**Product**
A brushless DC servo motor with a 60 mm frame and an encoder, for builders of small 48 V machines: feeders, small gantries, mobile platforms. They want a motor that replaces others on the same flange and runs from their present drives.

**Ratings**
- 400 W at 3,000 rpm; 1.27 N m continuous, 3.4 N m peak for up to 3 s
- Rotor safe at 6,000 rpm
- 240 N radial load at the middle of the shaft end; 20,000 h bearing life at 3,000 rpm
- Rotor inertia at most 300 g cm²

**Must fit**
- Machine: 60 mm square flange, pilot 50 h7 x 3 mm, four M5 screws on a 70 mm circle, put in from the motor's side
- Coupling: shaft end 30 mm long, 14 h6 over at least its front 20 mm, for a 5 x 5 x 20 key, with an M5 end thread
- Drive: 48 V DC, 12 A continuous and 36 A peak (rms). It reads 2,500 lines, index and three commutation signals as complementary pairs, and supplies 5 V
- Short leads, with plugs for the drive's cables: Universal MATE-N-LOK 1 x 4, Mini-Universal MATE-N-LOK 3 x 5

**Limits**
- At most 115 mm long behind the mounting face
- Lead outlets at most 20 mm above one side of the frame
- At most 1.3 kg with leads

**Environment**
- Air up to 40 °C, continuous duty, bolted to a 250 x 250 x 6 mm aluminium plate
- Body IP65; the plugs stay in the dry
- A 50 N pull on a lead must not reach its connections inside

**Volume and cost**
- 30,000 a year for several years, so tooling can be paid back
- Middle of the market: cost counts, but not before life and smooth running
- We run presses, machining, grinding, winding and assembly lines. Regular suppliers cover castings, forgings, sintered parts, profiles, sheet metal, plastics, rubber, electronics and catalogue parts.

**Design reasoning**

**What 60 mm leaves for torque**

400 W at 3,000 rpm is 400/314 = 1.27 N m, and the drive gives 12 A for it. The square, the shaft and the plugs are fixed. What I can choose is how to divide 60 mm of width and 115 mm of length between magnets, copper, bearings and encoder.

I take a rotor of 31.5 mm over the magnets in a stack of 36 mm. At the peak, the shear in the gap is 3.4 N m / (2 × 29 cm³) = 59 kPa, which is high but lasts only 3 s. A 29 mm rotor in a 45 mm stack has about the same volume and would still fit, at 109 mm overall. But it needs 216 more stator sheets per motor, and it buys an inertia lower than anyone asks for. A 34 mm rotor in 31 mm goes the other way. Core and magnets make about 195 of my 270 g cm², and at equal volume they grow with the diameter squared, to 227. The total comes to about 300, with nothing in hand under the limit, and the winding loses depth.

Eight poles and twelve teeth give short coil heads. This pairing cogs 24 times a turn, every 15 degrees, so I split the rotor into two rows staggered by 7.5 degrees. The poles sit half of that off the key tab, so one lamination serves both rows: the front row is turned over.

The openings between the tooth shoes are only 0.6 mm at the bore, too narrow for a winding nozzle. I therefore make twelve separate teeth, wind each in the open and close them into a ring by tongue and groove. Each tooth is 72 sheets of 0.5 mm M400-50A. That is 26 million sheets a year, so a progressive die with stacking interlocks is the obvious process. Each tooth carries 57 turns of 0.53 mm wire, with four coils in parallel per phase. I estimate 6.6 V rms per 1,000 rpm warm, so 20 V at rated speed. A 48 V bus can give 48/√2 = 34 V.

The magnets are crowned N48SH, bonded between ribs on the core under a 0.15 mm glass wrap. At 6,000 rpm the 54 g of magnets put about 48 N of hoop tension into a wrap section of 36 × 0.15 mm, or 9 MPa. From magnet to tooth there is 0.5 mm, and 0.35 mm of that is free air over the wrap.

**Getting the heat out**

Three amperes in each wire is 13.6 A/mm². Hot, the copper loses 3 × 12² × 0.105 Ω × 1.4 = 64 W. It has to reach the customer's plate, so the stator needs close contact with aluminium. I shrink the housing over the teeth, 0.08 mm tight on 55 mm, and bond it. My estimate is about 105 °C at the frame and 125 °C in the winding. The wire is class H and the slot liners are class F. The end caps are PPS.

A single die-cast pot for flange and housing would save a joint. But 53.5 mm of depth at 1 degree of draft leaves 0.9 mm a side to bore away, beside a finished wall of 2.5 mm. An extruded 6063 profile has no draft. It is sawn, bored, tapped and anodised, and its relieved corners let the M5 heads pass from behind. Flange, rear shield and encoder cover have more shape and less depth, so they are A380 die castings with turned seats.

**Where the shaft is held**

The bearings are 55.5 mm apart, and the 240 N acts 26 mm in front of the forward one. That bearing carries 240 × 81.5/55.5 = 352 N, the rear one 112 N. A 6002 with 5.85 kN capacity lasts (5850/352)³ = 4,590 million turns, or 25,500 h. The shaft sees about 20 MPa in its undercut at the front bearing's shoulder. Tripled for the notch that is 60 MPa, against some 250 MPa in rotating bending, so C45 is ample.

Fixing the front bearing would be the usual choice. But the code disc is 68 mm behind it, and heat would move the disc against its sensor. I fix the rear 6001 instead, 13 mm from the disc, with a shoulder and a circlip on each ring. A push on the shaft then ends in the shield. The 6002 floats on a wave washer at 75 N. Aluminium outgrows steel by some 0.05 mm over the span, and at 93 N/mm that changes the preload by only 5 N.

**The encoder, and setting it**

A glass disc turns between a lamp in the encoder body and a sensor, not in the model yet, on the board. A flat on the shaft, in line with the core's keyway, sets the disc within about 3 degrees of the magnets. The body then turns 10 degrees each way on its pilot for the fine setting. Its two screws sit in bays that stay open from behind, so they can be tightened with the board and dust shell in place.

**Two leads through a sealed wall**

A screwed gland for an 8 mm cable takes about 20 mm before the cable has begun to bend. I use low moulded caps whose fronts slope at 45 degrees, with a clamp plate on the slope. The taller one stands 14.8 mm above the frame. Under each clamp, a rubber grommet is wedged into a cone, and a ferrule crimped on the jacket takes the pull. Brass sleeves carry the cap screws, because nylon would creep under the heads on a hot frame.

Inside, the phase leads pass a window to a ring board on the 24 coil pins, which replaces loose splices. The earth core ends on the housing under the cap and lies in a loop, so it is the last to come taut.

Three O-rings close the body joints: 1 mm cord in 0.8 mm glands at the housing, and 1.5 mm cord squeezed by 23% at the cover. A 15 x 25 x 4 lip seal closes the shaft. NBR is good for about 100 °C in long service, 5 °C less than the frame reaches, so O-rings, shaft lip and grommets are FKM, at a higher price. Bearings, seals, magnets, circlips, cables and plugs are bought.

**Building and opening it**

The warm housing goes over the wound stator. The leads are drawn out of the rear, soldered to the loose board and pulled back as it drops on its pins. Earth, power cap and plug follow, then the flange. The rotor is already in the rear shield, and a fixture guides it through the stator. Then come encoder, cover and feedback cap, the seal, and last the hot-surface label on the cover's end. For service, a bight in the feedback lead lets the cover draw back 35 mm, so the inner plug can be pulled.

**Check against the brief**

- 1.27 N m continuous: to be tested. I estimate 1.29 N m at 12 A with warm magnets, a thin margin. If seal drag and iron loss, still to be worked out, take more than 0.02 N m of it, stack or winding must change.
- 3.4 N m peak: to be tested. I estimate 3.5 N m at 36 A. At 3,000 rpm, back EMF, resistance and inductance together then ask for about 35 V, and the bus gives 34 V, so the full peak will probably end below rated speed, the sooner for what the drive itself loses. Two turns fewer per tooth would ask for only 35 × 55/57 = 33.8 V, but leave 1.24 N m at 12 A, so I keep the winding, measure where the peak fades and ask the buyer: is that speed enough? Three seconds at 36 A also heat the wire by some 35 K, to 160 °C, so the liners must become class H. Whether the magnets' thin edges resist demagnetising then is to be worked out.
- 6,000 rpm: met for the rotor, 9 MPa in a wrap that bears several hundred. The 48 V bus will not drive it there unaided. Smooth running is to be tested, for cogging and balance.
- Load and life: 25,500 h at 240 N by fatigue. The bearings' grease may give out sooner at 105 °C, so I must specify a high-temperature one and work out its life before the test.
- Inertia: met by calculation, about 270 g cm² against 300.
- Flange, shaft and plugs: met, with a 50 h7 x 3 pilot, four 5.5 mm holes on 70 mm, 14 h6 over 24 mm, keyway, M5 thread, and 1 x 4 and 3 x 5 ways. Drive signals: not shown until sensor and line drivers are chosen. The plug contacts are rated 19 A; the 36 A lasts only seconds, which their maker has yet to confirm.
- Length: met, 100 mm of 115. Outlets: met, 14.8 mm of 20.
- Mass: met by estimate, 0.31 rotor + 0.40 stator + 0.31 frame + 0.13 rest = 1.15 kg of 1.3. The specification carries the same figure, for the scales to confirm.
- 40 °C duty: not met with the encoder's plug and the cables' jackets; the rest is to be tested. At 105 °C the plug and its socket, rated for just that, have no margin, and the motor has no temperature sensor; the drive's thermal model must protect it, if the buyer confirms that there is one. TPU jackets are usually rated to 90 °C, and the lamp's 110 °C leaves only 5, so cables and lamp need higher ratings too. I have yet to find a 15-way pair rated above 105 °C whose plug still passes the cover's slot, and to fit the encoder's board and shell to its socket. Bare metal at 105 °C burns a hand at a touch, so the cover's end carries a hot-surface label, a 30 mm triangle that its rounded corners cut to 27 mm, and the manual must tell the builder to guard the motor within reach without shutting off its air.
- IP65: to be tested. The cap screw holes run through to the inside and rely on thread lock. Behind the lead window, the power gasket bears on only 1.8 mm of metal. The gaskets' foam must still be chosen for 105 °C.
- 50 N pull: to be tested at the crimp.
- Cost: not costed. Dies and moulds suit 30,000 a year, but separately wound teeth add handling.

The model below still has the 105 °C plug. I won't release the motor until that and the other parts named above are changed or chosen, the open sums are done, the tests above are passed, the plugs' maker has confirmed the 36 A and the buyer has answered on the peak and the thermal model.

design.py (build123d, millimetres) builds the pieces and their assembly, and ends with product, the parts list, where each made piece names the folder of its shop programs. Its other words: bodies: what moves as one, the first standing still; joins: how the copies of a body hold; joints: a tree, each at 0 in the pose drawn; cables: drawn only; order: each copy with the way it comes from, and how far; show: about six seconds of the product at work; stands: false if it is held, hung or bolted down; mounted: what a wall, door or bench holds; carries: the load of its use; yearly: how many are made in a year; spec: the ratings, loads, sizes and flows of such a product; drives: what moves each axis; tolerances: datums, sizes and fits that matter, by piece. Part 1 of 3:

FILE: design.py
"""Brushless servo motor, 60 mm frame, 400 W at 3,000 rpm on 48 V, with an incremental encoder."""

import functools
import math

from build123d import *


# Stations (names in _Z) run along the shaft, from the mounting face to the rear.

# Frame
FRAME, FLANGE_T, FLANGE_CORNER = 60, 8.5, 4
HOUSING_L, SHIELD_T, COVER_L = 53.5, 3, 35
HALF = FRAME / 2
SHIELD_Z = FLANGE_T + HOUSING_L
COVER_Z = SHIELD_Z + SHIELD_T
BOLT_CIRCLE, BOLT_HOLE = 70, 5.5  # 60 mm servo flange: four M5 on 70, pilot 50 h7
PILOT_D, PILOT_H = 50, 3
FLAT, RELIEF_R, EDGE_R = 19.7, 5.5, 2  # half of a side between the corner reliefs
GROOVE_FROM, GROOVE_TO, GROOVE_DEEP = 9.5, 14.8, 1.2
SCREW_CIRCLE, BODY_SCREW_ANGLE = 63, 58
COVER_SCREW_ANGLE = 90 - BODY_SCREW_ANGLE
M3_CLEAR, M25_CLEAR, BODY_THREAD_L, BODY_DRILL_L = 3.4, 2.9, 8, 9.5
CAST_DRAFT, COVER_DRAFT, MOULD_DRAFT = 1.6, 0.8, 1
LEAD_IN, SPIGOT_PLAY = 0.3, 0.02

# Front flange
NOTCH_R, NOTCH_DEEP, NOTCH_FLARE = 3.2, 3.5, 40
POCKET_IN, POCKET_OUT, POCKET_DEEP, POCKET_RIB = 16.2, 20.9, 2.2, 2.4
SEAL_D, SEAL_Z = 25, 0.5
SEAL_W, SEAL_PRESS, SEAL_STOP_D, SEAL_STOP_T = 4, 0.08, 23, 0.6  # shaft seal 15 x 25 x 4, pressed in from the front against a shoulder
WAVE_T, WAVE_W, WAVE_FREE, WAVE_ROOM = 0.5, 2.6, 2.2, 1.4  # preload spring for a 32 bore: 75 N, 93 N/mm
FRONT_SEAT_Z = SEAL_Z + SEAL_W + SEAL_STOP_T
FRONT_BEARING, FRONT_BEARING_Z = (15, 32, 9), FRONT_SEAT_Z + WAVE_ROOM  # 6002; its outer ring floats on the wave washer
BOSS_D, BOSS_END_Z, FLANGE_WEB = 38, 15, 2
FRONT_SPIGOT_D, SPIGOT_L, SPIGOT_WALL = 54, 4, 1.5  # past O-ring and lead-ins, each spigot bears on 2.65 of its bore
CORD, GLAND_W, GLAND_DEEP, GLAND_EDGE = 1, 1.35, 0.8, 0.25  # O-rings at the housing's ends

# Rear shield and cover
REAR_BEARING, REAR_BEARING_Z = (12, 28, 8), 62.5  # 6001; it locates the rotor, each ring between a shoulder and a circlip
CLIP_T, CLIP_GROOVE_D, CLIP_GROOVE_W, CLIP_MARGIN = 1.2, 29.4, 1.3, 2.2  # DIN 472 for a 28 bore
REAR_MOUTH_Z, REAR_SEAT_Z = REAR_BEARING_Z - CLIP_GROOVE_W - CLIP_MARGIN, REAR_BEARING_Z + REAR_BEARING[2]
SHIELD_FLOOR_Z, ENCODER_Z, CUP_D, CUP_Z = 71, 73, 52.6, 63.5
REAR_BOSS_D, ENCODER_PILOT_D, PAD_H, LEAD_GAP_W, LEAD_GAP_Z = 33, 23, 3.5, 29, 60.5
COVER_SPIGOT_D, COVER_PLAY, COVER_SEAT_L = 54, 0.06, 8.5
COVER_CORD, COVER_RING_BORE, COVER_GLAND_D, COVER_GLAND_W, COVER_GLAND_Z = 1.5, 51, 51.7, 2, 67  # squeezed by 23%
COVER_END, COVER_CORE_DRAFT, COVER_LEAD_IN = 2, 1.1, (0.4, 1.1)
COVER_NOTCH_R, COVER_NOTCH_L = 3.1, 4
LABEL_W, LABEL_T, LABEL_CORNER = 30, 0.15, 2  # hot-surface label on the cover's end

# Shaft
SHAFT_D, SHAFT_OUT, SHAFT_STEP_Z = 14, 30, -4.5  # a hub stops on the step, clear of the pilot
KEY_W, KEY_DEEP, KEY_L, ROTOR_TURN = 5, 3, 22.5, -53  # keyway for a DIN 6885 key 5 x 5 x 20
KEYWAY_W = KEY_W - 0.015  # the middle of N9
END_THREAD, END_THREAD_L, END_DRILL, END_DRILL_L, END_SINK = 5, 12.5, 4.2, 17, 6.6  # depths as DIN 332-2
COLLAR_D, CORE_SEAT_D, SHOULDER_D, STUB_D, STUB_PLAY, STUB_FLAT = 19.5, 16, 15, 8, 0.02, 0.5
COLLAR_Z, SHAFT_END_Z = FRONT_BEARING_Z + FRONT_BEARING[2], ENCODER_Z + 7
BEARING_PRESS, CORE_PRESS = 0.005, 0.04  # the middle of k5 and of u6
SHAFT_CLIP_T, SHAFT_GROOVE_D, SHAFT_GROOVE_W = 1, 11.5, 1.1  # DIN 471 for a 12 shaft
UNDERCUT_W, UNDERCUT_DEEP, TAB_W, TAB_H, CENTRE_HOLE, GROUND_STEPS = 1.1, 0.25, 3, 1, 3, (0, 1, 3, 5, 6)
TAB_FLOOR = CORE_SEAT_D / 2 - TAB_H - 0.2

# Stator: 12 teeth, each with 57 turns of 0.53 wire; four coils in parallel make a phase of the star.
# At the wire's largest size over its enamel, 0.6, a coil's room takes 59 turns, in layers of 11, 11, 11, 11, 8, 5 and 2.
# 0.21 ohm between leads; with warm magnets 6.6 V per 1,000 rpm, 1.29 N m at 12 A and 3.5 N m at 36 A.
TEETH, SHEET, SHEETS, STACK_Z = 12, 0.5, 72, 19
STACK_L, TOOTH_PITCH = SHEET * SHEETS, 360 / TEETH
STATOR_D, STATOR_BORE, SHRINK = 55, 32.5, 0.08
TOOTH_W, SHOE_W, SHOE_Y, SHOE_TIP_Y, YOKE_Y = 4, 7.8, 17, 16.7, 24.4
TONGUE_R, TONGUE_W, TONGUE_H = 26.3, 1.4, 0.5
PEG_X, PEG_Y, PEG_D, PEG_HOLE, PEG_L = 1.5, 26.1, 1, 1.05, 2  # each end cap stands on two pegs in its tooth's yoke
LOCK_D, LOCK_H, LOCK_PRESS, TOOTH_LOCKS = 1.2, 0.2, 0.02, (19, 22.8)  # stacking interlocks
LINER_T, LINER_OVER, LINER_LEGS = 0.25, 0.4, (2.35, 4.3)
WIRE_D, COIL_BUILD, COIL_GAP = 0.53, 3.8, 0.4
COIL_FROM_Y, COIL_TO_Y = SHOE_Y + LINER_T, YOKE_Y - LINER_T
SADDLE_T, INNER_WALL_T, INNER_WALL_H, OUTER_WALL_H, WALL_W, OUTER_WALL_R, FOOT_R = 0.8, 0.9, 3, 4.3, 9.2, 25.9, 26.8
BOARD_POST_W, BOARD_POST_H, WIRE_NOTCH = 1.5, 5.5, 1
TERMINAL_X, TERMINAL_Y, TERMINAL_D, TERMINAL_PRESS, TERMINAL_L, TERMINAL_SUNK = 1.9, 24.9, 0.7, 0.05, 6, 2.5
RING_BORE, RING_D, RING_L = 51.9, 53.6, 3
BOARD_T, LINK_BOARD_D, LINK_BOARD_BORE, TERMINAL_HOLE = 1.6, 52, 34.6, 1
LEAD_R, LEAD_HOLE, LEAD_ANGLES = 19.3, 1.7, (90 + TOOTH_PITCH, 90, 90 - TOOTH_PITCH)  # U, V, W
LEAD_PIN_D, BARREL_D, BARREL_L, BARREL_DROP = 1.4, 2.3, 3.5, 1.55
LINK_BOARD_Z = STACK_Z + STACK_L + BOARD_POST_H

# Rotor: 8 poles in two staggered rows
POLES, STAGGER, ROTOR_D, CORE_D = 8, 7.5, 31.5, 25
MAGNET_EDGE, RIB_W, RIB_H, WRAP_T, CORE_LOCK_R = 1.25, 0.8, 0.5, 0.15, 10
BALANCE_D, BALANCE_T, BALANCE_RELIEF_D, BALANCE_HOLE = 24, 2.5, 22.4, 2
BALANCE_BORE = CORE_SEAT_D - 0.01  # the brass stays tight on a hot rotor
BALANCE_Z = STACK_Z - BALANCE_T

# Encoder: 2,500 lines, index and three commutation tracks
ENCODER_D, ENCODER_WALL, ENCODER_H = 46, 1.5, 9.5
ENCODER_SCREW_R, ENCODER_SCREW_ANGLES, TRIM, EAR_W = 21.6, (90, 270), 10, 6.8  # the body turns 10 degrees each way under its screws
BAY_W, BAY_Y, BAY_WALL = 14, 18.2, 1.1  # body, board and shell leave both screws free from behind
POST_R, POST_D, POST_PILOT, BOARD_HOLE, PIN_R, PIN_D, PIN_ANGLES = 19.8, 5, 1.85, 2.4, 21.2, 1.5, (160, 335)
TRACK_R, LAMP_ANGLE, LAMP_W, LAMP_H, LAMP_PAD_R, LAMP_HOLE = 14.5, 225, 5, 3.8, 19.3, 0.8
HUB_Z, HUB_D, HUB_RIM_D, DISC_Z = ENCODER_Z + 0.3, 14, 22, ENCODER_Z + 6.4
DISC_D, DISC_BORE, DISC_T, DISC_PLAY, SET_SCREW_Z, SET_SCREW_ANGLES = 33.2, 18, 1, 0.04, HUB_Z + 2.8, (0, 90)  # from the stub's flat
MARK_R, MARK_D, MARK_DEEP = 7, 1.5, 0.6
SHELL_SKIRT, SHELL_ROOM, SHELL_T = 6, 4, 1.2
SOCKET_Y, SOCKET_W, SOCKET_DEEP, SOCKET_H, SOCKET_PITCH, WAYS = 7, 17, 5.4, 3.2, 1, 15  # Molex Pico-Clasp
ENCODER_BOARD_Z = ENCODER_Z + ENCODER_H

# Cable outlets: each cap's origin is the middle of its front edge, on the face that carries it
GASKET_T, GASKET_FITTED, GASKET_WEB = 1.5, 1, 3  # closed-cell foam, squeezed by a third
RIM_W, RIM_PLAY = 0.8, 0.1  # the cap stands on the metal with a rim along its front and sides; the gasket lies inside it
LIMITER_BORE, LIMITER_D, LIMITER_PRESS = 2.7, 4, 0.05  # each cap screw clamps a brass sleeve
CAP_WALL, CAP_ROOF, CAP_CORNER, BROW_H, CLAMP_T, SLOPE = 2.6, 2, 2, 7.8, 3.4, 45
CABLE_UP, CLAMP_SCREW_UP = 4.4, 3.9  # up the slope from the brow
CLAMP_EDGE = 0.5
CAP_SCREW_SEAT, CAP_COUNTERBORE, CAP_BOSS_D = 4, 5.4, 8
SLAB_T, GROMMET_L, GROMMET_SQUEEZE, GROMMET_GRIP, HEAD_SUNK = 3.2, 2, 0.3, 0.25, 0.4
FERRULE_T, FERRULE_L, FERRULE_FLANGE, FERRULE_BITE = 0.4, 3, 1.3, 0.35  # crimped on the jacket; the clamp holds its flange
CLAMP_PILOT, CLAMP_PILOT_L, PILOT_FLOOR, PILOT_RIB = 2, 5.5, 1.4, (4.4, 11.4)  # blind, so no water passes the screws
POWER = dict(front=27.5, seat=HALF, width=34.4, length=33.5, crown=(14.5, 14.8), dome=62, cable=7.8, cores=5.3, clamp_x=9, screw=(11.9, 19.5))
FEEDBACK = dict(front=72, seat=29.3, width=22.6, length=19, crown=(3.5, 15.5), dome=28, cable=6.4, cores=4.8, clamp_x=7.7, screw=(6, 13.7))
OUTLETS = {"power": POWER, "feedback": FEEDBACK}
WINDOW_W, WINDOW_FROM_Z, WINDOW_TO_Z, WINDOW_CORNER = 28, 52, 59.2, 2.5
EARTH_AT, LUG_TURN, LUG_T, LUG_L, LUG_BARREL, WASHER_T = (-10.3, 11.4), 25, 0.8, 6.8, (3, 3.5), 0.4
EARTH_LOOP = [(0.1, 11.2, 2.4), (3.8, 14.8, 1.7), (5.8, 19.7, 2.1), (3.5, 24, 1.8), (-1.6, 24.6, 1.4), (-5.3, 20.5, 1.9)]  # (x, y, z) in the cap
FEED_SLOT, FEED_SLOT_Y, SEAT_PLAY, BUSH_WALL, BUSH_L = (11, 7.4), 7.7, 0.6, 0.45, 3.2  # the encoder's plug passes endwise
SERVICE_LOOP = [(28.3, 80.6), (24.7, 82.4), (23.1, 87), (22.6, 92.2), (19.1, 95.7), (15.6, 92.6), (15, 89.2)]  # (y, z)
LEAD_WAYS = {0: [(0, 25, 58.5), (0, 27.5, 57.8), (0, 30.5, 56.3), (0, 34.6, 51), (0.6, 35.4, 45)],  # the middle phase and the outer ones, (x, y, z)
             1: [(12.1, 21.9, 58.5), (12.3, 24.4, 57.7), (11.6, 30, 56), (8.2, 35, 53.2), (4.6, 36.2, 47)]}

# Plugs: Universal MATE-N-LOK 1 x 4 and Mini-Universal MATE-N-LOK 3 x 5
POWER_PITCH, POWER_BODY, POWER_PLUG_L, POWER_CORE = 6.35, (26, 6.6, 13.6), 24.5, 2.1
SIGNAL_PITCH, SIGNAL_BODY, SIGNAL_PLUG_L, SIGNAL_CORE = 4.14, (22.2, 14, 14.7), 23.7, 0.8
SHELL_W, SHELL_HALF, SHELL_L, NECK_HALF, NECK_L, SLOPE_END = 26, 10.9, 31.2, 6, 8.4, 17.9
SHELL_WALL, SHELL_EDGE, SHELL_SCREW_X, SHELL_SCREW_Z, SIGNAL_PLUG_Z = 1.7, 0.5, 8.8, 3.4, 22
CRADLE_X, CRADLE_T = 5.5, 1.1  # ribs under the roof bear on the plug
HOOK_X, HOOK_T, HOOK_Y, HOOK_W, HOOK_CATCH, HOOK_NOSE, LEDGE_H = 10.2, 1.2, 16.5, 5, 0.8, 2, 2
GUIDE_Y, GUIDE_W, GUIDE_T, GUIDE_H = 12.5, 3, 1.1, 1.5

MOTOR = Location(Plane(origin=(0, 0, HALF), x_dir=(-1, 0, 0), z_dir=(0, 1, 0)))
POWER_PLUG = Location((6, 29.5, 160), (6, -3, 0))
BACKSHELL = Location((-24, 43.5, 135.3), (20, -30, -34.5))
BREAKOUT, BREAKOUT_LAP, BREAKOUT_L = Location((0, 19.7, 118.4), (-9, 9.5, 0)), 15, 30
FEEDBACK_LAP, SLEEVE_T, JACKET_END = 6, 0.3, CLAMP_T + 2 * GROMMET_L
SLEEVE_IN, JACKET_IN, CABLE_BITE, BITE_YS = 2, 11, 0.4, (3.1, 4.6, 6.1)  # behind the sleeve, three teeth of the backshell bite the jacket
RUNS = {"power": [(-2.4, 21.6, 85), (-2.4, 18.3, 101)], "feedback": [(-4, 59.5, 90), (-12.5, 49.8, 110)]}
LOW = (Align.CENTER, Align.CENTER, Align.MIN)
HIGH = (Align.CENTER, Align.CENTER, Align.MAX)


def tan(angle):
    return math.tan(math.radians(angle))


def polar(r, angle):
    return r * math.cos(math.radians(angle)), r * math.sin(math.radians(angle))


def outline(*corners, plane=Plane.XY):
    """A polygon on a plane; a corner's third number is its radius."""
    with BuildSketch(plane) as sketch:
        turn = sum(a[0] * b[1] - a[1] * b[0] for a, b in zip(corners, corners[1:] + corners[:1]))
        Polygon(*[c[:2] for c in corners][:: 1 if turn > 0 else -1], align=None)
        for x, y, r in (c for c in corners if len(c) == 3):
            fillet(sketch.vertices().sort_by_distance((x, y, 0))[0], r)
    return sketch.sketch


def profile(*corners):
    """Half a section, as (radius, z), to revolve about Z."""
    return outline(*corners, plane=Plane.XZ)


def mirrored(*corners):
    """The right half of an outline, and its mirror image."""
    return [*corners, *[(-c[0], *c[1:]) for c in corners[::-1]]]


def frame_section(z=0.0, draft=0.0):
    """The square with relieved corners that housing, shield and cover share, drawn in by its draft at z."""
    side, flat, edge, relief = (size + way * z * tan(draft) for size, way in ((HALF, -1), (FLAT, -1), (EDGE_R, -1), (RELIEF_R, 1)))
    quarter = [(side, flat, edge), (flat, flat, relief), (flat, side, edge)]
    half = quarter + [(-y, x, r) for x, y, r in quarter]
    corners = half + [(-x, -y, r) for x, y, r in half]
    return outline(*corners, plane=Plane.XY.offset(z))


def screw_spots(angle):
    return [polar(SCREW_CIRCLE / 2, angle + 90 * k) for k in range(4)]


def bolt_spots():
    return [polar(BOLT_CIRCLE / 2, 45 + 90 * k) for k in range(4)]


def tapped_hole(d, length, drill, depth):
    """The section of a blind tapped hole that runs from z = 0 to +z."""
    return profile((0, 0), (d / 2, 0), (d / 2, length), (drill / 2, length), (drill / 2, depth), (0, depth + drill / 2 / tan(70)))


# Frame


def make_front_flange():
    bore, spigot = FRONT_BEARING[1] / 2, (FRONT_SPIGOT_D - SPIGOT_PLAY) / 2
    lip, inside, boss = FLANGE_T + SPIGOT_L, spigot - SPIGOT_WALL, BOSS_D / 2
    x, y = screw_spots(BODY_SCREW_ANGLE)[0]
    flare = NOTCH_R / math.cos(math.radians(NOTCH_FLARE))
    heel = y - (flare + NOTCH_R) / tan(NOTCH_FLARE)
    notch = outline((x + NOTCH_R, HALF + 1), (x + NOTCH_R, heel, NOTCH_R), (x - flare - (HALF + 1 - y) * tan(NOTCH_FLARE), HALF + 1))
    with BuildSketch(Plane.XY.offset(-PILOT_H)) as pockets:
        Circle(POCKET_OUT)
        Circle(POCKET_IN, mode=Mode.SUBTRACT)
        for angle in (45, -45):
            Rectangle(FRAME, POCKET_RIB, rotation=angle, mode=Mode.SUBTRACT)
        fillet(pockets.vertices(), 1)
    with BuildPart() as flange:
        with BuildSketch(Plane.XY.offset(FLANGE_T)):
            RectangleRounded(FRAME, FRAME, FLANGE_CORNER)
        extrude(amount=-FLANGE_T, taper=CAST_DRAFT)
        revolve(profile((0, -PILOT_H), (PILOT_D / 2 - 0.5, -PILOT_H), (PILOT_D / 2, 0.5 - PILOT_H), (PILOT_D / 2, 0), (0, 0)))
        revolve(profile((0, FLANGE_T), (spigot, FLANGE_T), (spigot, lip - LEAD_IN), (spigot - LEAD_IN, lip), (boss, lip),
                        (boss, BOSS_END_Z - 1), (boss - 1, BOSS_END_Z), (0, BOSS_END_Z)))
        revolve(profile((boss + 0.4, lip), (boss + 0.95, FLANGE_WEB, 1), (inside - 0.55, FLANGE_WEB, 1), (inside, lip)), mode=Mode.SUBTRACT)
        extrude(pockets.sketch, POCKET_DEEP, dir=(0, 0, 1), taper=10, mode=Mode.SUBTRACT)
        fillet(flange.edges().filter_by_position(Axis.Z, POCKET_DEEP - PILOT_H - 0.01, POCKET_DEEP - PILOT_H + 0.01), 0.55)
        for k in range(4):
            extrude(Location((0, 0, NOTCH_DEEP), (0, 0, 90 * k)) * notch, -NOTCH_DEEP, taper=-3, mode=Mode.SUBTRACT)
        seal, stop = SEAL_D / 2, SEAL_STOP_D / 2
        revolve(profile((0, -PILOT_H), (seal + LEAD_IN, -PILOT_H), (seal, LEAD_IN - PILOT_H), (seal, SEAL_Z + SEAL_W), (stop, SEAL_Z + SEAL_W),
                        (stop, FRONT_SEAT_Z), (bore, FRONT_SEAT_Z), (bore, BOSS_END_Z - LEAD_IN), (bore + LEAD_IN, BOSS_END_Z), (0, BOSS_END_Z)),
                mode=Mode.SUBTRACT)
        with Locations(*bolt_spots()):
            Hole(BOLT_HOLE / 2)
        with Locations(*screw_spots(BODY_SCREW_ANGLE)):
            Hole(M3_CLEAR / 2)
    return flange.part


def housing_section():
    """The extrusion's outside: two shallow grooves run along each side."""
    groove = [(HALF, GROOVE_FROM), (HALF - GROOVE_DEEP, GROOVE_FROM + 1, 0.5), (HALF - GROOVE_DEEP, GROOVE_TO - 1, 0.5), (HALF, GROOVE_TO)]
    with BuildSketch() as section:
        add(frame_section())
        for sx, sy in ((1, 1), (1, -1), (-1, 1), (-1, -1)):
            add(outline(*[(sx * c[0], sy * c[1], *c[2:]) for c in groove]), mode=Mode.SUBTRACT)
    return section.sketch


def housing_top_holes():
    """(x, z) of the power cap's two screws and of the earth screw."""
    (x, y), front = POWER["screw"], POWER["front"] - FLANGE_T
    return [(x, front + y), (-x, front + y), (-EARTH_AT[0], front + EARTH_AT[1])]


def make_housing():
    front, seat, shoulder, floor = FRONT_SPIGOT_D / 2, STATOR_D / 2, STACK_Z - FLANGE_T, HOUSING_L - GLAND_DEEP
    with BuildPart() as housing:
        extrude(housing_section(), HOUSING_L)
        revolve(profile((0, 0), (front + GLAND_W, 0), (front + GLAND_W, GLAND_DEEP), (front + GLAND_EDGE, GLAND_DEEP), (front, GLAND_DEEP + GLAND_EDGE),
                        (front, shoulder), (seat, shoulder), (seat, floor - GLAND_EDGE), (seat + GLAND_EDGE, floor),
                        (seat + GLAND_W, floor), (seat + GLAND_W, HOUSING_L), (0, HOUSING_L)), mode=Mode.SUBTRACT)
        hole = tapped_hole(3, BODY_THREAD_L, 2.5, BODY_DRILL_L)
        for x, y in screw_spots(BODY_SCREW_ANGLE):
            revolve(Pos(x, y) * hole, Axis((x, y, 0), (0, 0, 1)), mode=Mode.SUBTRACT)
        for x, y in screw_spots(BODY_SCREW_ANGLE) + screw_spots(COVER_SCREW_ANGLE):
            revolve(Location((x, y, HOUSING_L), (180, 0, 0)) * hole, Axis((x, y, 0), (0, 0, 1)), mode=Mode.SUBTRACT)
        with BuildSketch(Plane.XZ.offset(-HALF)):
            with Locations((0, (WINDOW_FROM_Z + WINDOW_TO_Z) / 2 - FLANGE_T)):
                RectangleRounded(WINDOW_W, WINDOW_TO_Z - WINDOW_FROM_Z, WINDOW_CORNER)
            with Locations(*housing_top_holes()):
                Circle(2.5 / 2)
        extrude(amount=HALF / 2, mode=Mode.SUBTRACT)
    return housing.part


def shield_cup():
    # The room for the connection board, between the spigot and the bearing boss
    inside, boss, floor = CUP_D / 2, REAR_BOSS_D / 2, SHIELD_FLOOR_Z - SHIELD_Z
    mouth, knee = REAR_MOUTH_Z - SHIELD_Z, CUP_Z - SHIELD_Z
    return profile((0, -SPIGOT_L), (inside, -SPIGOT_L), (inside, knee), (inside - 2, knee + 2, 1), (inside - 2.25, floor, 1), (boss + 0.6, floor, 1),
                   (boss, mouth), (0, mouth))


def lead_gap():
    # The phase leads cross the spigot here
    gap = outline(*mirrored((LEAD_GAP_W / 2 + 0.4, -SPIGOT_L - 1), (LEAD_GAP_W / 2, LEAD_GAP_Z - SHIELD_Z, 1)), plane=Plane.XZ.offset(-HALF))
    return extrude(gap, HALF - REAR_BOSS_D / 2 - 2, dir=(0, -1, 0), mode=Mode.PRIVATE)


def make_rear_shield():
    spigot, rear, back = (STATOR_D - SPIGOT_PLAY) / 2, (COVER_SPIGOT_D - COVER_PLAY) / 2, ENCODER_Z - SHIELD_Z
    bore, mouth, gland = REAR_BEARING[1] / 2, REAR_MOUTH_Z - SHIELD_Z, COVER_GLAND_Z - SHIELD_Z
    seat_start, seat_end, root, groove = REAR_BEARING_Z - SHIELD_Z, REAR_SEAT_Z - SHIELD_Z, COVER_GLAND_D / 2, CLIP_GROOVE_D / 2
    with BuildPart() as shield:
        loft([frame_section(z, CAST_DRAFT) for z in (0, SHIELD_T)], ruled=True)
        revolve(profile((0, -SPIGOT_L), (spigot - LEAD_IN, -SPIGOT_L), (spigot, LEAD_IN - SPIGOT_L),
                        (spigot, SHIELD_T), (rear, SHIELD_T), (rear, gland), (root, gland), (root, gland + COVER_GLAND_W),
                        (rear, gland + COVER_GLAND_W), (rear, back - 0.5), (rear - 0.5, back), (0, back)))
        revolve(shield_cup(), mode=Mode.SUBTRACT)
        add(lead_gap(), mode=Mode.SUBTRACT)
        with BuildSketch(Plane.XY.offset(SHIELD_FLOOR_Z - SHIELD_Z)):
            SlotCenterToCenter(2 * ENCODER_SCREW_R + 2, 6, rotation=ENCODER_SCREW_ANGLES[0])
        extrude(amount=-PAD_H, taper=5)
        revolve(profile((0, mouth), (bore + LEAD_IN, mouth), (bore, mouth + LEAD_IN), (bore, mouth + CLIP_MARGIN), (groove, mouth + CLIP_MARGIN),
                        (groove, seat_start), (bore, seat_start), (bore, seat_end), (ENCODER_PILOT_D / 2, seat_end), (ENCODER_PILOT_D / 2, back), (0, back)),
                mode=Mode.SUBTRACT)
        with Locations(*screw_spots(BODY_SCREW_ANGLE), *screw_spots(COVER_SCREW_ANGLE)):
            Hole(M3_CLEAR / 2)
        with PolarLocations(ENCODER_SCREW_R, 2, ENCODER_SCREW_ANGLES[0]):
            Hole(2.5 / 2)
    return shield.part


def cover_notches(angle):
    """The rooms for four screw heads, each open to the side and to the corner relief: in front for the shield's, behind for the cover's."""
    x, y = (v - COVER_NOTCH_R for v in screw_spots(angle)[0])
    front = angle == BODY_SCREW_ANGLE
    far_x, far_y = (FLAT + 2, HALF + 1) if front else (HALF + 1, FLAT + 2)
    floor = outline((x, y, COVER_NOTCH_R), (far_x, y), (far_x, far_y), (x, far_y), plane=Plane.XY.offset(COVER_NOTCH_L if front else COVER_L - COVER_NOTCH_L))
    return [extrude(Rot(0, 0, 90 * k) * floor, -COVER_NOTCH_L if front else COVER_NOTCH_L, taper=-3, mode=Mode.PRIVATE) for k in range(4)]


def cover_room():
    mouth, deep = COVER_SPIGOT_D / 2 - 0.5, COVER_L - COVER_END
    return profile((0, 0), (mouth + COVER_SEAT_L * tan(COVER_CORE_DRAFT), 0), (mouth - (deep - COVER_SEAT_L) * tan(COVER_CORE_DRAFT), deep, 1.5), (0, deep))


@functools.cache
def cover_casting():
    with BuildPart() as cover:
        loft([frame_section(z, COVER_DRAFT) for z in (0, COVER_L)], ruled=True)
        fillet(cover.faces().sort_by(Axis.Z)[-1].edges(), 1)
        revolve(cover_room(), mode=Mode.SUBTRACT)
        add(cover_notches(BODY_SCREW_ANGLE) + cover_notches(COVER_SCREW_ANGLE), mode=Mode.SUBTRACT)
    return cover.part


def make_encoder_cover():
    seat, front, (x, y) = COVER_SPIGOT_D / 2, FEEDBACK["front"] - COVER_Z, FEEDBACK["screw"]
    top = Plane.XZ.offset(-FEEDBACK["seat"])
    with BuildPart() as cover:
        add(cover_casting())
        revolve(profile((0, 0), (seat + COVER_LEAD_IN[0], 0), (seat, COVER_LEAD_IN[1]), (seat, COVER_SEAT_L), (0, COVER_SEAT_L)), mode=Mode.SUBTRACT)
        with Locations(*screw_spots(COVER_SCREW_ANGLE)):
            Hole(M3_CLEAR / 2)
        with BuildSketch(top):
            with Locations((0, front + FEEDBACK["length"] / 2)):
                RectangleRounded(FEEDBACK["width"] + SEAT_PLAY, FEEDBACK["length"] + SEAT_PLAY, CAP_CORNER + 0.5)
        extrude(amount=-1, mode=Mode.SUBTRACT)
        with BuildSketch(top):
            with Locations((0, front + FEED_SLOT_Y)):
                SlotOverall(*FEED_SLOT)
            with Locations((x, front + y), (-x, front + y)):
                Circle(2.5 / 2)
        extrude(amount=HALF / 2, mode=Mode.SUBTRACT)
    return cover.part


# Rotor


def shaft_steps():
    """(diameter, from, to) of each length of the shaft."""
    ends = [-SHAFT_OUT, SHAFT_STEP_Z, COLLAR_Z, BALANCE_Z, STACK_Z + STACK_L + BALANCE_T, REAR_BEARING_Z, HUB_Z, SHAFT_END_Z]
    sizes = [SHAFT_D, FRONT_BEARING[0] + BEARING_PRESS, COLLAR_D, CORE_SEAT_D + CORE_PRESS, SHOULDER_D, REAR_BEARING[0] + BEARING_PRESS, STUB_D - STUB_PLAY]
    return list(zip(sizes, ends, ends[1:]))


def shaft_grooves():
    """(diameter, from, width) of the run-out for the grinding wheel at each shoulder, and of the circlip's groove."""
    steps = [step for k, step in enumerate(shaft_steps()) if k in GROUND_STEPS]
    undercuts = [(d, end - UNDERCUT_W) for d, _, end in steps[:2]] + [(d, start) for d, start, _ in steps[2:]]
    return [(d - 2 * UNDERCUT_DEEP, z, UNDERCUT_W) for d, z in undercuts] + [(SHAFT_GROOVE_D, REAR_SEAT_Z, SHAFT_GROOVE_W)]


def shaft_outline(stock=0.0):
    """(radius, z) along the shaft, with a lead-in at the outer end of each length; stock stays on the ground seats."""
    points = []
    for k, (d, start, end) in enumerate(shaft_steps()):
        r, edge = d / 2 + stock * (k in GROUND_STEPS), 0.7 if k == 0 else LEAD_IN
        points += [(r - edge, start), (r, start + edge)] if k <= 2 else [(r, start)]
        points += [(r, end - edge), (r - edge, end)] if k >= 2 else [(r, end)]
    return points


def make_shaft():
    tip = -SHAFT_OUT
    with BuildPart() as shaft:
        revolve(profile((0, tip), *shaft_outline(), (0, SHAFT_END_Z)))
        for d, z, width in shaft_grooves():
            revolve(profile((d / 2, z), (d / 2 + 1, z), (d / 2 + 1, z + width), (d / 2, z + width)), mode=Mode.SUBTRACT)
        revolve(Pos(0, 0, tip) * tapped_hole(END_THREAD, END_THREAD_L, END_DRILL, END_DRILL_L), mode=Mode.SUBTRACT)
        revolve(profile((0, tip), (END_SINK / 2, tip), (0, tip + END_SINK / 2 / tan(30))), mode=Mode.SUBTRACT)
        revolve(profile((0, SHAFT_END_Z), (CENTRE_HOLE / 2, SHAFT_END_Z), (0, SHAFT_END_Z - CENTRE_HOLE / 2 / tan(30))), mode=Mode.SUBTRACT)
        with BuildSketch(Plane.YZ.offset(SHAFT_D / 2 - KEY_DEEP)):
            with Locations((0, tip)):
                SlotOverall(2 * KEY_L, KEYWAY_W, rotation=90)
        extrude(amount=KEY_DEEP + 1, mode=Mode.SUBTRACT)
        with BuildSketch(Plane.YZ.offset(TAB_FLOOR)):
            with Locations((0, (STACK_Z + REAR_BEARING_Z) / 2)):
                SlotCenterToCenter(REAR_BEARING_Z - STACK_Z, TAB_W, rotation=90)
        extrude(amount=TAB_H + 1, mode=Mode.SUBTRACT)
        # The stub's flat lies in line with that keyway, so it clocks the encoder's hub to the magnets
        with Locations((STUB_D / 2 - STUB_FLAT, 0, HUB_Z + UNDERCUT_W / 2)):
            Box(1, STUB_D, SHAFT_END_Z - HUB_Z, align=(Align.MIN, Align.CENTER, Align.MIN), mode=Mode.SUBTRACT)
    return shaft.part


def rotor_blank():
    """The poles stand half the stagger off the key tab, so a row that is turned over is staggered against the other."""
    with BuildSketch() as blank:
        Circle(CORE_D / 2)
        with PolarLocations(CORE_D / 2, POLES, (360 / POLES + STAGGER) / 2):
            RectangleRounded(2 * RIB_H, RIB_W, 0.25)
        Circle(CORE_SEAT_D / 2, mode=Mode.SUBTRACT)
        with Locations((CORE_SEAT_D / 2, 0)):
            RectangleRounded(2 * TAB_H, TAB_W - 0.04, 0.3)
    return blank.sketch


def rotor_locks():
    return [polar(CORE_LOCK_R, 45 + 90 * k) for k in range(4)]


def tooth_locks():
    return [(0, y) for y in TOOTH_LOCKS]


def peg_spots():
    return [(PEG_X, PEG_Y), (-PEG_X, PEG_Y)]


def terminal_spots():
    """The coil's finish, which goes to its phase, and its start, which goes to the star point."""
    return [(TERMINAL_X, TERMINAL_Y), (-TERMINAL_X, TERMINAL_Y)]


def lamination(blank, locks):
    """A stamped sheet; each half-sheared peg sits in the pit of the next."""
    with BuildPart() as sheet:
        extrude(blank, SHEET)
        with Locations(*locks):
            Cylinder((LOCK_D + LOCK_PRESS) / 2, SHEET + LOCK_H, align=LOW)
            Cylinder(LOCK_D / 2, LOCK_H, align=LOW, mode=Mode.SUBTRACT)
    return sheet.part


def make_rotor_lamination():
    return lamination(rotor_blank(), rotor_locks())


def make_magnet():
    """Crowned, for a nearly sinusoidal flux."""
    root = CORE_D / 2
    half = 180 / POLES - math.degrees((RIB_W / 2 + 0.05) / root)
    with BuildPart() as magnet:
        with BuildSketch():
            with BuildLine():
                inner = ThreePointArc(polar(root, -half), (root, 0), polar(root, half))
                crown = ThreePointArc(polar(root + MAGNET_EDGE, -half), (ROTOR_D / 2, 0), polar(root + MAGNET_EDGE, half))
                Line(inner @ 0, crown @ 0)
                Line(inner @ 1, crown @ 1)
            make_face()
        extrude(amount=STACK_L / 2)
    return magnet.part


def tube(bore, outside, length):
    with BuildPart() as part:
        Cylinder(outside / 2, length, align=LOW)
        Hole(bore / 2)
    return part.part


def make_magnet_wrap():
    return tube(ROTOR_D, ROTOR_D + 2 * WRAP_T, STACK_L)


def balance_holes():
    return [polar(CORE_LOCK_R, 360 / POLES * (k + 0.5)) for k in range(POLES)]


def make_balance_ring():
    """Its rim bears on the core; the holes take balancing putty."""
    bore, rim, relief = BALANCE_BORE / 2, BALANCE_D / 2, BALANCE_T - LEAD_IN
    with BuildPart() as ring:
        revolve(profile((bore, 0), (rim, 0), (rim, BALANCE_T), (BALANCE_RELIEF_D / 2 + LEAD_IN, BALANCE_T), (BALANCE_RELIEF_D / 2, relief),
                        (bore + LEAD_IN, relief), (bore, relief - LEAD_IN)))
        with Locations(*balance_holes()):
            Hole(BALANCE_HOLE / 2)
    return ring.part


# Stator


def tooth_blank():
    r, edge, stem = (STATOR_D + SHRINK) / 2, 90 - TOOTH_PITCH / 2, TOOTH_W / 2
    tongue = outline((TONGUE_R - TONGUE_W / 2, 0), (TONGUE_R, -TONGUE_H, 0.3), (TONGUE_R + TONGUE_W / 2, 0))
    tee = outline(*mirrored((SHOE_W / 2, STATOR_BORE / 2 - 1), (SHOE_W / 2, SHOE_TIP_Y, 0.25), (stem, SHOE_Y, 0.25), (stem, YOKE_Y, 0.25),
                            (YOKE_Y / tan(edge), YOKE_Y), polar(HALF, edge)))
    with BuildSketch() as blank:
        add(tee)
        Circle(r, mode=Mode.INTERSECT)
        Circle(STATOR_BORE / 2, mode=Mode.SUBTRACT)
        add(Rot(0, 0, edge) * tongue)
        add(Rot(0, 0, edge + TOOTH_PITCH) * tongue, mode=Mode.SUBTRACT)
        with Locations((0, r + 1.25)):
            Circle(1.5, mode=Mode.SUBTRACT)
        with Locations(*peg_spots()):
            Circle(PEG_HOLE / 2, mode=Mode.SUBTRACT)
    return blank.sketch


def make_stator_lamination():
    return lamination(tooth_blank(), tooth_locks())


def slot_liner(side):
    """A channel that lines one flank of a tooth."""
    x, (shoe, yoke), t = TOOTH_W / 2, LINER_LEGS, LINER_T
    corners = [(x + shoe, SHOE_Y), (x, SHOE_Y, 2 * t), (x, YOKE_Y, 2 * t), (x + yoke, YOKE_Y), (x + yoke, YOKE_Y - t), (x + t, YOKE_Y - t, t),
               (x + t, SHOE_Y + t, t), (x + shoe, SHOE_Y + t)]
    return outline(*[(side * c[0], *c[1:]) for c in corners])


def make_slot_liner():
    with BuildPart() as liner:
        extrude(slot_liner(1), STACK_L / 2 + LINER_OVER, both=True)
    return liner.part


def slot_side(y):
    """How far from its tooth's middle a coil or a wall may reach."""
    return y * tan(TOOTH_PITCH / 2) - COIL_GAP / 2


def make_tooth_end_cap():
    """A saddle between two walls, rebated for the liners' ends. The outer wall takes two terminal pins, and its posts carry the connection board."""
    stem, inner_y, half = TOOTH_W / 2, COIL_FROM_Y - INNER_WALL_T, WALL_W / 2
    inner_wall = outline(*mirrored((slot_side(inner_y), inner_y), (slot_side(COIL_FROM_Y), COIL_FROM_Y)))
    strip = outline(*mirrored((half, COIL_TO_Y), (half, HALF)))
    with BuildSketch(Plane.XY.offset(SADDLE_T)) as outer_wall:
        add(strip)
        Circle(OUTER_WALL_R, mode=Mode.INTERSECT)
    with BuildPart() as cap:
        with BuildSketch():
            add(strip)
            Circle(FOOT_R, mode=Mode.INTERSECT)
            add(inner_wall)
        extrude(amount=SADDLE_T)
        extrude(outline(*mirrored((stem, 0), (stem, SADDLE_T, 0.3)), plane=Plane.XZ.offset(-COIL_TO_Y)), COIL_TO_Y - COIL_FROM_Y, dir=(0, -1, 0))
        extrude(Pos(0, 0, SADDLE_T) * inner_wall, INNER_WALL_H - SADDLE_T, dir=(0, 0, 1), taper=0.6)
        extrude(outer_wall.sketch, BOARD_POST_H - SADDLE_T, taper=0.6)
        post, notch = half - BOARD_POST_W, WIRE_NOTCH / 2
        steps = mirrored((notch, SADDLE_T + 0.2), (notch + 0.05, OUTER_WALL_H), (post, OUTER_WALL_H), (post + 0.05, BOARD_POST_H))
        extrude(outline(*steps, plane=Plane.XZ.offset(-YOKE_Y)), 3, both=True, mode=Mode.SUBTRACT)
        with Locations((stem + half, (SHOE_Y + YOKE_Y) / 2), (-stem - half, (SHOE_Y + YOKE_Y) / 2)):
            Box(WALL_W, YOKE_Y - SHOE_Y, LINER_OVER + 0.05, align=LOW, mode=Mode.SUBTRACT)
        with Locations(*peg_spots()):
            Cylinder(PEG_D / 2, PEG_L, align=HIGH)
        chamfer(cap.edges().group_by(Axis.Z)[0], 0.2)
        with Locations(*[(x, y, OUTER_WALL_H) for x, y in terminal_spots()]):
            Cylinder((TERMINAL_D - TERMINAL_PRESS) / 2, TERMINAL_SUNK, align=HIGH, mode=Mode.SUBTRACT)
        with Locations(*tooth_locks()):
            Cylinder(LOCK_D / 2 + 0.05, LOCK_H, align=LOW, mode=Mode.SUBTRACT)
    return cap.part


def make_terminal_pin():
    with BuildPart() as pin:
        Cylinder(TERMINAL_D / 2, TERMINAL_L, align=LOW)
        chamfer(pin.edges().filter_by(GeomType.CIRCLE), 0.2)
    return pin.part


def make_coil():
    stem, end = TOOTH_W / 2 + LINER_T, STACK_L / 2 + SADDLE_T
    knee = (stem + COIL_BUILD + COIL_GAP / 2) / tan(TOOTH_PITCH / 2)
    wrap_z, wire = STACK_L / 2 + OUTER_WALL_H, WIRE_D / 2
    with BuildPart() as coil:
        for y in (COIL_FROM_Y, knee, COIL_TO_Y):
            build = min(slot_side(y) - stem, COIL_BUILD)
            with BuildSketch(Plane.XZ.offset(-y)):
                RectangleRounded(2 * (stem + build), 2 * (end + build), build + 0.5)
        loft(ruled=True)
        before = coil.edges()
        with BuildSketch(Plane.XZ):
            RectangleRounded(2 * stem, 2 * end, 0.4)
        extrude(amount=-HALF, mode=Mode.SUBTRACT)
        mouths = (coil.edges() - before).filter_by(lambda e: e.bounding_box().size.Y < 0.01)
        chamfer(mouths.filter_by(lambda e: abs(e.center().X) < stem + 0.01 and abs(e.center().Z) < end + 0.01), LINER_T * 0.75)
        # The start rises from the first layer through the cap's notch; the finish leaves the last layer.
        rise = wrap_z + WIRE_D
        with BuildLine(mode=Mode.PRIVATE) as start:
            FilletPolyline((0, COIL_TO_Y - 1, end + WIRE_D), (0, TERMINAL_Y, end + WIRE_D), (0, TERMINAL_Y, rise), (WIRE_D - TERMINAL_X, TERMINAL_Y, rise),
                           radius=WIRE_D * 0.75)
        with BuildSketch(Plane.XZ.offset(1 - COIL_TO_Y)):
            with Locations((0, end + WIRE_D)):
                Circle(wire)
        sweep(path=start.line)
        with Locations(*[(x, y, wrap_z) for x, y in terminal_spots()]):
            Cylinder(TERMINAL_D / 2 + WIRE_D, 2 * WIRE_D, align=LOW)
            Cylinder(TERMINAL_D / 2 + 0.02, 2 * WIRE_D, align=LOW, mode=Mode.SUBTRACT)
    return coil.part


def make_stator_ring():
    """A hoop round the front end caps, which keeps the twelve teeth closed until the housing is on."""
    with BuildPart() as ring:
        add(tube(RING_BORE, RING_D, RING_L))
        chamfer(ring.edges().filter_by(GeomType.CIRCLE).sort_by(SortBy.RADIUS)[:2], LEAD_IN)
    return ring.part


def tooth_angles():
    return [90 + TOOTH_PITCH * (k + 0.5) for k in range(TEETH)]


def terminal_holes(angle):
    """Where the two pins of the tooth at that angle meet the connection board."""
    return [tuple(Vector(x, y).rotate(Axis.Z, angle - 90))[:2] for x, y in terminal_spots()]


def make_connection_board():
    with BuildPart() as board:
        add(tube(LINK_BOARD_BORE, LINK_BOARD_D, BOARD_T))
        with Locations(*[hole for angle in tooth_angles() for hole in terminal_holes(angle)]):
            Hole(TERMINAL_HOLE / 2)
        with Locations(*[polar(LEAD_R, angle) for angle in LEAD_ANGLES]):
            Hole(LEAD_HOLE / 2)
    return board.part


def make_lead_terminal():
    """Its pin is soldered in the board; its barrel points outward between two coils, so that the lead leaves straight."""
    pin, collar = LEAD_PIN_D / 2, LEAD_HOLE / 2 + 0.2
    with BuildPart() as terminal:
        revolve(profile((0, -BARREL_DROP), (collar, -BARREL_DROP), (collar, 0), (pin, 0), (pin, BOARD_T + 0.4), (pin - LEAD_IN, BOARD_T + 0.7), (0, BOARD_T + 0.7)))
        with BuildSketch(Plane.YZ.offset(-BARREL_D / 2)):
            with Locations((0, -BARREL_DROP)):
                Circle(BARREL_D / 2)
        extrude(amount=BARREL_L + BARREL_D / 2)
        with Locations(Location((BARREL_L, 0, -BARREL_DROP), (0, 90, 0))):
            Cylinder(BARREL_D / 2 - 0.3, BARREL_L - 1.2, align=HIGH, mode=Mode.SUBTRACT)
    return terminal.part


# Encoder


def bays(grow=0.0, z=0.0):
    """The two rooms for the encoder's screws, seen from behind."""
    half = BAY_W / 2 + grow
    bay = outline(*mirrored((half, BAY_Y - grow, 1 + grow), (half, HALF)), plane=Plane.XY.offset(z))
    return [Rot(0, 0, angle - 90) * bay for angle in ENCODER_SCREW_ANGLES]


def trim_slots(width):
    with BuildSketch() as slots:
        for angle in ENCODER_SCREW_ANGLES:
            with BuildLine(mode=Mode.PRIVATE) as middle:
                CenterArc((0, 0), ENCODER_SCREW_R, angle - TRIM, 2 * TRIM)
            SlotArc(middle.wire(), width)
    return slots.sketch


def make_encoder_body():
    """It turns on its pilot to set the commutation. The key reaches the hub's set screws through two windows."""
    r, wall, pilot = ENCODER_D / 2, ENCODER_WALL, ENCODER_PILOT_D / 2 - 0.1
    lean = ENCODER_H * tan(MOULD_DRAFT) * 0.7
    with BuildPart() as room:
        revolve(profile((0, wall), (r - wall, wall, 0.5), (r - wall + lean, ENCODER_H), (0, ENCODER_H)))
        for bay in bays(BAY_WALL, wall):
            extrude(bay, ENCODER_H, taper=0.6, mode=Mode.SUBTRACT)
    with BuildPart() as body:
        revolve(profile((pilot - wall, -1.4), (pilot - LEAD_IN, -1.4), (pilot, LEAD_IN - 1.4), (pilot, 0), (r, 0), (r - lean, ENCODER_H),
                        (pilot - wall, ENCODER_H)))
        add(room.part, mode=Mode.SUBTRACT)
        for bay in bays(0, wall):
            extrude(bay, ENCODER_H, taper=-0.6, mode=Mode.SUBTRACT)
        extrude(trim_slots(EAR_W), wall, dir=(0, 0, 1))
        extrude(trim_slots(M25_CLEAR), wall, dir=(0, 0, 1), mode=Mode.SUBTRACT)
        for angle, reach, width in [(0, POST_R, POST_D), (180, POST_R, POST_D)] + [(a, PIN_R, PIN_D + 1) for a in PIN_ANGLES]:
            post = outline((r - 1, width / 2), (reach - width / 2, width / 2, width / 2 - 0.2), (reach - width / 2, -width / 2, width / 2 - 0.2),
                           (r - 1, -width / 2))
            extrude(Location((0, 0, ENCODER_H), (0, 0, angle)) * post, wall / 2 - ENCODER_H, taper=-0.6)
        with BuildSketch(Plane.XY.offset(wall)):
            with PolarLocations(TRACK_R, 1, LAMP_ANGLE):
                RectangleRounded(LAMP_W + 2.1, LAMP_W + 2.1, 0.8)
                Rectangle(LAMP_W + 0.1, LAMP_W + 0.1, mode=Mode.SUBTRACT)
        extrude(amount=1.2)
        for angle in SET_SCREW_ANGLES:
            window = outline(*mirrored((2, wall), (2.4, ENCODER_H)), plane=Plane.YZ.offset(r - wall - 1))
            extrude(Rot(0, 0, ROTOR_TURN + angle) * window, wall + 2, mode=Mode.SUBTRACT)
        with Locations(*[(*polar(PIN_R, a), ENCODER_H) for a in PIN_ANGLES]):
            Cylinder(PIN_D / 2, BOARD_T, align=LOW)
        with Locations((POST_R, 0, ENCODER_H), (-POST_R, 0, ENCODER_H)):
            Cylinder(POST_PILOT / 2, ENCODER_H - 1.2, align=HIGH, mode=Mode.SUBTRACT)
    return body.part


def make_encoder_hub():
    """A drilled mark lies over the set screw that bears on the stub's flat."""
    bore, seat, register = STUB_D / 2, DISC_Z - HUB_Z, (DISC_BORE - DISC_PLAY) / 2
    with BuildPart() as hub:
        revolve(profile((bore + LEAD_IN, 0), (HUB_D / 2, 0), (HUB_D / 2, seat - 1), (HUB_RIM_D / 2, seat - 1), (HUB_RIM_D / 2, seat), (register, seat),
                        (register, seat + DISC_T - LEAD_IN), (register - LEAD_IN, seat + DISC_T), (bore, seat + DISC_T), (bore, LEAD_IN)))
        with Locations(*[Location((0, 0, SET_SCREW_Z - HUB_Z), (0, 0, a)) * Rot(0, 90, 0) for a in SET_SCREW_ANGLES]):
            Cylinder(3 / 2, HUB_D, align=LOW, mode=Mode.SUBTRACT)
        with Locations((MARK_R, 0, seat + DISC_T)):
            Cylinder(MARK_D / 2, MARK_DEEP, align=HIGH, mode=Mode.SUBTRACT)
    return hub.part


def make_code_disc():
    """Its index line is set to the hub's mark when it is bonded."""
    with BuildPart() as disc:
        add(tube(DISC_BORE, DISC_D, DISC_T))
        with Locations((HUB_RIM_D / 2, 0, DISC_T)):
            Box(2, 0.3, 0.05, align=HIGH, mode=Mode.SUBTRACT)
    return disc.part


def lamp_pads():
    return [polar(LAMP_PAD_R, LAMP_ANGLE + side * 4) for side in (1, -1)]


def make_encoder_board():
    with BuildPart() as board:
        Cylinder(ENCODER_D / 2, BOARD_T, align=LOW)
        for bay in bays():
            extrude(bay, BOARD_T, mode=Mode.SUBTRACT)
        with PolarLocations(POST_R, 2):
            Hole(BOARD_HOLE / 2)
        with Locations(*[polar(PIN_R, a) for a in PIN_ANGLES]):
            Hole(PIN_D / 2 + 0.05)
        with Locations(*lamp_pads()):
            Hole(LAMP_HOLE / 2)
    return board.part


def shell_room():
    r = ENCODER_D / 2 + 0.2
    return profile((0, -SHELL_SKIRT), (r + SHELL_SKIRT * tan(MOULD_DRAFT), -SHELL_SKIRT), (r - SHELL_ROOM * tan(MOULD_DRAFT), SHELL_ROOM, 0.6), (0, SHELL_ROOM))


def shell_windows():
    """One for the plug and its cores, and the two bays, which part the skirt."""
    top = SHELL_ROOM + SHELL_T
    window = outline(*mirrored((SOCKET_W / 2 + 0.8, SOCKET_Y + 1.3, 1), (SOCKET_W / 2 + 0.8, HALF)))
    return [extrude(window, top, taper=-4, mode=Mode.PRIVATE),
            *[extrude(bay, SHELL_SKIRT + top, taper=-3, mode=Mode.PRIVATE) for bay in bays(0, -SHELL_SKIRT)]]


def make_encoder_shell():
    """A dust cup; its two bosses hold the board down, and the plug goes in through its window."""
    r, top = ENCODER_D / 2 + 0.2 + SHELL_T, SHELL_ROOM + SHELL_T
    with BuildPart() as shell:
        revolve(profile((0, -SHELL_SKIRT), (r + SHELL_SKIRT * tan(MOULD_DRAFT), -SHELL_SKIRT), (r - top * tan(MOULD_DRAFT), top, 1.5), (0, top)))
        revolve(shell_room(), mode=Mode.SUBTRACT)
        for angle in (0, 180):
            boss = outline((r - 1.1, 2.4), (POST_R - 2.4, 2.4, 2.2), (POST_R - 2.4, -2.4, 2.2), (r - 1.1, -2.4))
            extrude(Rot(0, 0, angle) * boss, SHELL_ROOM + 0.2, taper=-MOULD_DRAFT)
        add(shell_windows(), mode=Mode.SUBTRACT)
        with PolarLocations(POST_R, 2):
            Hole(BOARD_HOLE / 2)
    return shell.part


def make_encoder_lamp():
    with BuildPart() as lamp:
        Box(LAMP_W, LAMP_W, 2.2, align=LOW)
        revolve(profile((0, 2.2), (2.2, 2.2), (2.2, LAMP_H, 1.4), (0, LAMP_H)))
    return lamp.part


def make_encoder_socket():
    with BuildPart() as socket:
        Box(SOCKET_W, SOCKET_DEEP, SOCKET_H, align=LOW)
        with Locations((0, 1, SOCKET_H / 2)):
            Box(SOCKET_W - 1.4, SOCKET_DEEP, SOCKET_H - 1, mode=Mode.SUBTRACT)
    return socket.part

def make_encoder_plug():
    with BuildPart() as plug:
        with Locations((0, 0.5, SOCKET_H / 2)):
            Box(SOCKET_W - 1.4, SOCKET_DEEP - 1, SOCKET_H - 0.96)
        with Locations((0, SOCKET_DEEP / 2 + 0.9, SOCKET_H / 2)):
            Box(SOCKET_W, 1.8, SOCKET_H - 0.2)
    return plug.part


# Cable outlets


def slope(up=0.0, below=0.0):
    """A plane on the clamp's face or below it, so far up from the brow; its z points out along the cable."""
    face = Plane(origin=(0, 0, BROW_H), x_dir=(1, 0, 0), z_dir=(0, *polar(1, 90 + SLOPE)))
    return face.shift_origin(face.from_local_coords((0, up, 0))).offset(-below)


def domed(outlet, inset=0.0, roof=0.0):
    """The drafted block with a domed top, so far inside the cap's sides and roof."""
    o = OUTLETS[outlet]
    with BuildPart() as block:
        with BuildSketch(Plane.XY.offset(GASKET_FITTED)):
            with Locations((0, o["length"] / 2)):
                RectangleRounded(o["width"] - 2 * inset, o["length"] - 2 * inset, CAP_CORNER - inset / 2)
        extrude(amount=o["crown"][1], taper=MOULD_DRAFT)
        with Locations((0, o["crown"][0], o["crown"][1] - o["dome"])):
            Sphere(o["dome"] - roof, rotation=(90, 90, 0), mode=Mode.INTERSECT)
    return block.part


@functools.cache
def outlet_skin(outlet):
    with BuildPart() as skin:
        add(domed(outlet))
        fillet(skin.faces().filter_by(GeomType.SPHERE).edges(), 1)
        split(bisect_by=slope(), keep=Keep.BOTTOM)
    return skin.part


@functools.cache
def outlet_room(outlet):
    # The cap's hollow, less the bosses
    o = OUTLETS[outlet]
    (x, y), top = o["screw"], o["crown"][1]
    with BuildPart() as room:
        add(domed(outlet, CAP_WALL, CAP_ROOF))
        split(bisect_by=slope(below=CLAMP_T + SLAB_T), keep=Keep.BOTTOM)
        rear = min(o["length"] - 1, y + CAP_BOSS_D / 2) if y + CAP_BOSS_D / 2 < o["length"] - CAP_WALL else o["length"] + CAP_BOSS_D / 2
        for side in (1, -1):
            inner, outer = side * (x - CAP_BOSS_D / 2), side * o["width"] / 2
            boss = outline((outer, y - CAP_BOSS_D / 2), (inner, y - CAP_BOSS_D / 2, CAP_BOSS_D / 2 - 0.1), (inner, rear, CAP_BOSS_D / 2 - 0.1),
                           (outer, rear), plane=Plane.XY.offset(GASKET_FITTED))
            extrude(boss, top, taper=-0.6, mode=Mode.SUBTRACT)
        add(pilot_ribs(outlet), mode=Mode.SUBTRACT)
    return room.part


def pilot_ribs(outlet):
    """Two ribs behind the slope hold the blind ends of the clamp screws' holes."""
    o, (width, length) = OUTLETS[outlet], PILOT_RIB
    with BuildPart() as ribs:
        with BuildSketch(Plane.XY.offset(GASKET_FITTED)):
            with Locations((o["clamp_x"], length / 2), (-o["clamp_x"], length / 2)):
                RectangleRounded(width, length, 1)
        extrude(amount=o["crown"][1], taper=-0.6)
        split(bisect_by=slope(below=CLAMP_T + CLAMP_PILOT_L + PILOT_FLOOR), keep=Keep.TOP)
    return ribs.part


def grommet_seat(outlet):
    # Two cones meet at the cable, so that cavity and core draw straight, with no slanted slide
    throat, flare = OUTLETS[outlet]["cable"] / 2 + 0.15, tan(SLOPE + MOULD_DRAFT)
    return profile((0, 0), (throat + GROMMET_L * flare, 0), (throat, -GROMMET_L), (throat + (SLAB_T - GROMMET_L) * flare, -SLAB_T), (0, -SLAB_T))


def clamp_screw_places(outlet, below=0.0):
    return [slope(CLAMP_SCREW_UP, below).location * Pos(side * OUTLETS[outlet]["clamp_x"], 0) for side in (1, -1)]


def cap_screw_places(outlet, z=CAP_SCREW_SEAT):
    x, y = OUTLETS[outlet]["screw"]
    return [Pos(side * x, y, z) for side in (1, -1)]


def cap_rim(outlet):
    o = OUTLETS[outlet]
    with BuildSketch() as rim:
        with Locations((0, o["length"] / 2)):
            RectangleRounded(o["width"], o["length"], CAP_CORNER)
            RectangleRounded(o["width"] - 2 * RIM_W, o["length"] - 2 * RIM_W, CAP_CORNER - RIM_W, mode=Mode.SUBTRACT)
        with Locations((0, o["length"])):
            Rectangle(FRAME, 2 * CAP_CORNER, mode=Mode.SUBTRACT)
    return rim.sketch


def outlet_cap(outlet):
    mouth = slope(CABLE_UP, CLAMP_T)
    with BuildPart() as cap:
        add(outlet_skin(outlet))
        split(bisect_by=mouth, keep=Keep.BOTTOM)
        add(outlet_room(outlet), mode=Mode.SUBTRACT)
        revolve(mouth * grommet_seat(outlet), Axis(mouth.origin, mouth.z_dir), mode=Mode.SUBTRACT)
        with Locations(*clamp_screw_places(outlet, CLAMP_T)):
            Cylinder(CLAMP_PILOT / 2, CLAMP_PILOT_L, align=HIGH, mode=Mode.SUBTRACT)
        extrude(cap_rim(outlet), GASKET_FITTED, dir=(0, 0, 1))
        with Locations(*cap_screw_places(outlet)):
            Cone(CAP_COUNTERBORE / 2, CAP_COUNTERBORE / 2 + 0.15, 12, align=LOW, mode=Mode.SUBTRACT)
            Cylinder((LIMITER_D - LIMITER_PRESS) / 2, CAP_SCREW_SEAT, align=HIGH, mode=Mode.SUBTRACT)
    return cap.part


def cable_clamp(outlet):
    """The slice that is cut off the cap's slope; its origin is the cable's axis on its underside."""
    r, x = OUTLETS[outlet]["cable"] / 2, OUTLETS[outlet]["clamp_x"]
    with BuildPart() as clamp:
        add(outlet_skin(outlet).moved(slope(CABLE_UP, CLAMP_T).location.inverse()))
        split(bisect_by=Plane.XY, keep=Keep.TOP)
        fillet(clamp.faces().filter_by(Plane.XY).sort_by(Axis.Z)[-1].edges(), CLAMP_EDGE)
        Cone(r + 0.1, r + 0.2, CLAMP_T, align=LOW, mode=Mode.SUBTRACT)
        Cylinder(r + FERRULE_FLANGE + 0.15, FERRULE_T, align=LOW, mode=Mode.SUBTRACT)
        with Locations(*[(side * x, CLAMP_SCREW_UP - CABLE_UP, CLAMP_T) for side in (1, -1)]):
            CounterSinkHole(M25_CLEAR / 2, 2.5 + HEAD_SUNK, counter_sink_angle=90)
    return clamp.part


def grommet(outlet):
    """Free size: the clamp presses it into the tapered seat and on to the cable."""
    r = OUTLETS[outlet]["cable"] / 2
    with BuildPart() as ring:
        rim = r + 0.15 + GROMMET_L * tan(SLOPE + MOULD_DRAFT)
        revolve(profile((r - GROMMET_GRIP, GROMMET_SQUEEZE), (rim - 0.15, GROMMET_SQUEEZE), (rim - 0.15, -0.2), (r + 0.15, -GROMMET_L - 0.1),
                        (r - GROMMET_GRIP, -GROMMET_L - 0.1)))
    return ring.part


def ferrule(outlet):
    """As crimped. Its flange presses the grommet home, and takes a pull on the cable to the clamp."""
    r = OUTLETS[outlet]["cable"] / 2
    bore, rim = r - FERRULE_BITE, r + FERRULE_FLANGE
    with BuildPart() as sleeve:
        revolve(profile((bore, 0, 0.3), (rim, 0), (rim, FERRULE_T), (bore + FERRULE_T, FERRULE_T), (bore + FERRULE_T, FERRULE_L), (bore, FERRULE_L, 0.2)))
    return sleeve.part


def gasket_blank(outlet):
    """The seal passes inside the two screws, whose notches are open to the rim."""
    o, web, edge = OUTLETS[outlet], GASKET_WEB + 0.05, RIM_W + RIM_PLAY
    (x, y), front = o["screw"], edge + web
    reach = o["length"] - web if outlet == "power" else y - 2
    with BuildSketch() as window:
        with Locations((0, (front + reach) / 2)):
            Rectangle(o["width"] - 2 * front, reach - front)
        with Locations((2 * x, y), (-2 * x, y)):
            SlotCenterToCenter(2 * x, LIMITER_D + 2 * web, mode=Mode.SUBTRACT)
        fillet(window.vertices().filter_by(lambda v: abs(v.X) > x or v.Y > reach - 0.1), 0.6)
    with BuildSketch() as blank:
        with Locations((0, (o["length"] + edge) / 2)):
            RectangleRounded(o["width"] - 2 * edge, o["length"] - edge, CAP_CORNER - edge)
        add(window.sketch, mode=Mode.SUBTRACT)
        with Locations((2 * x, y), (-2 * x, y)):
            SlotCenterToCenter(2 * x, LIMITER_D, mode=Mode.SUBTRACT)
    return blank.sketch
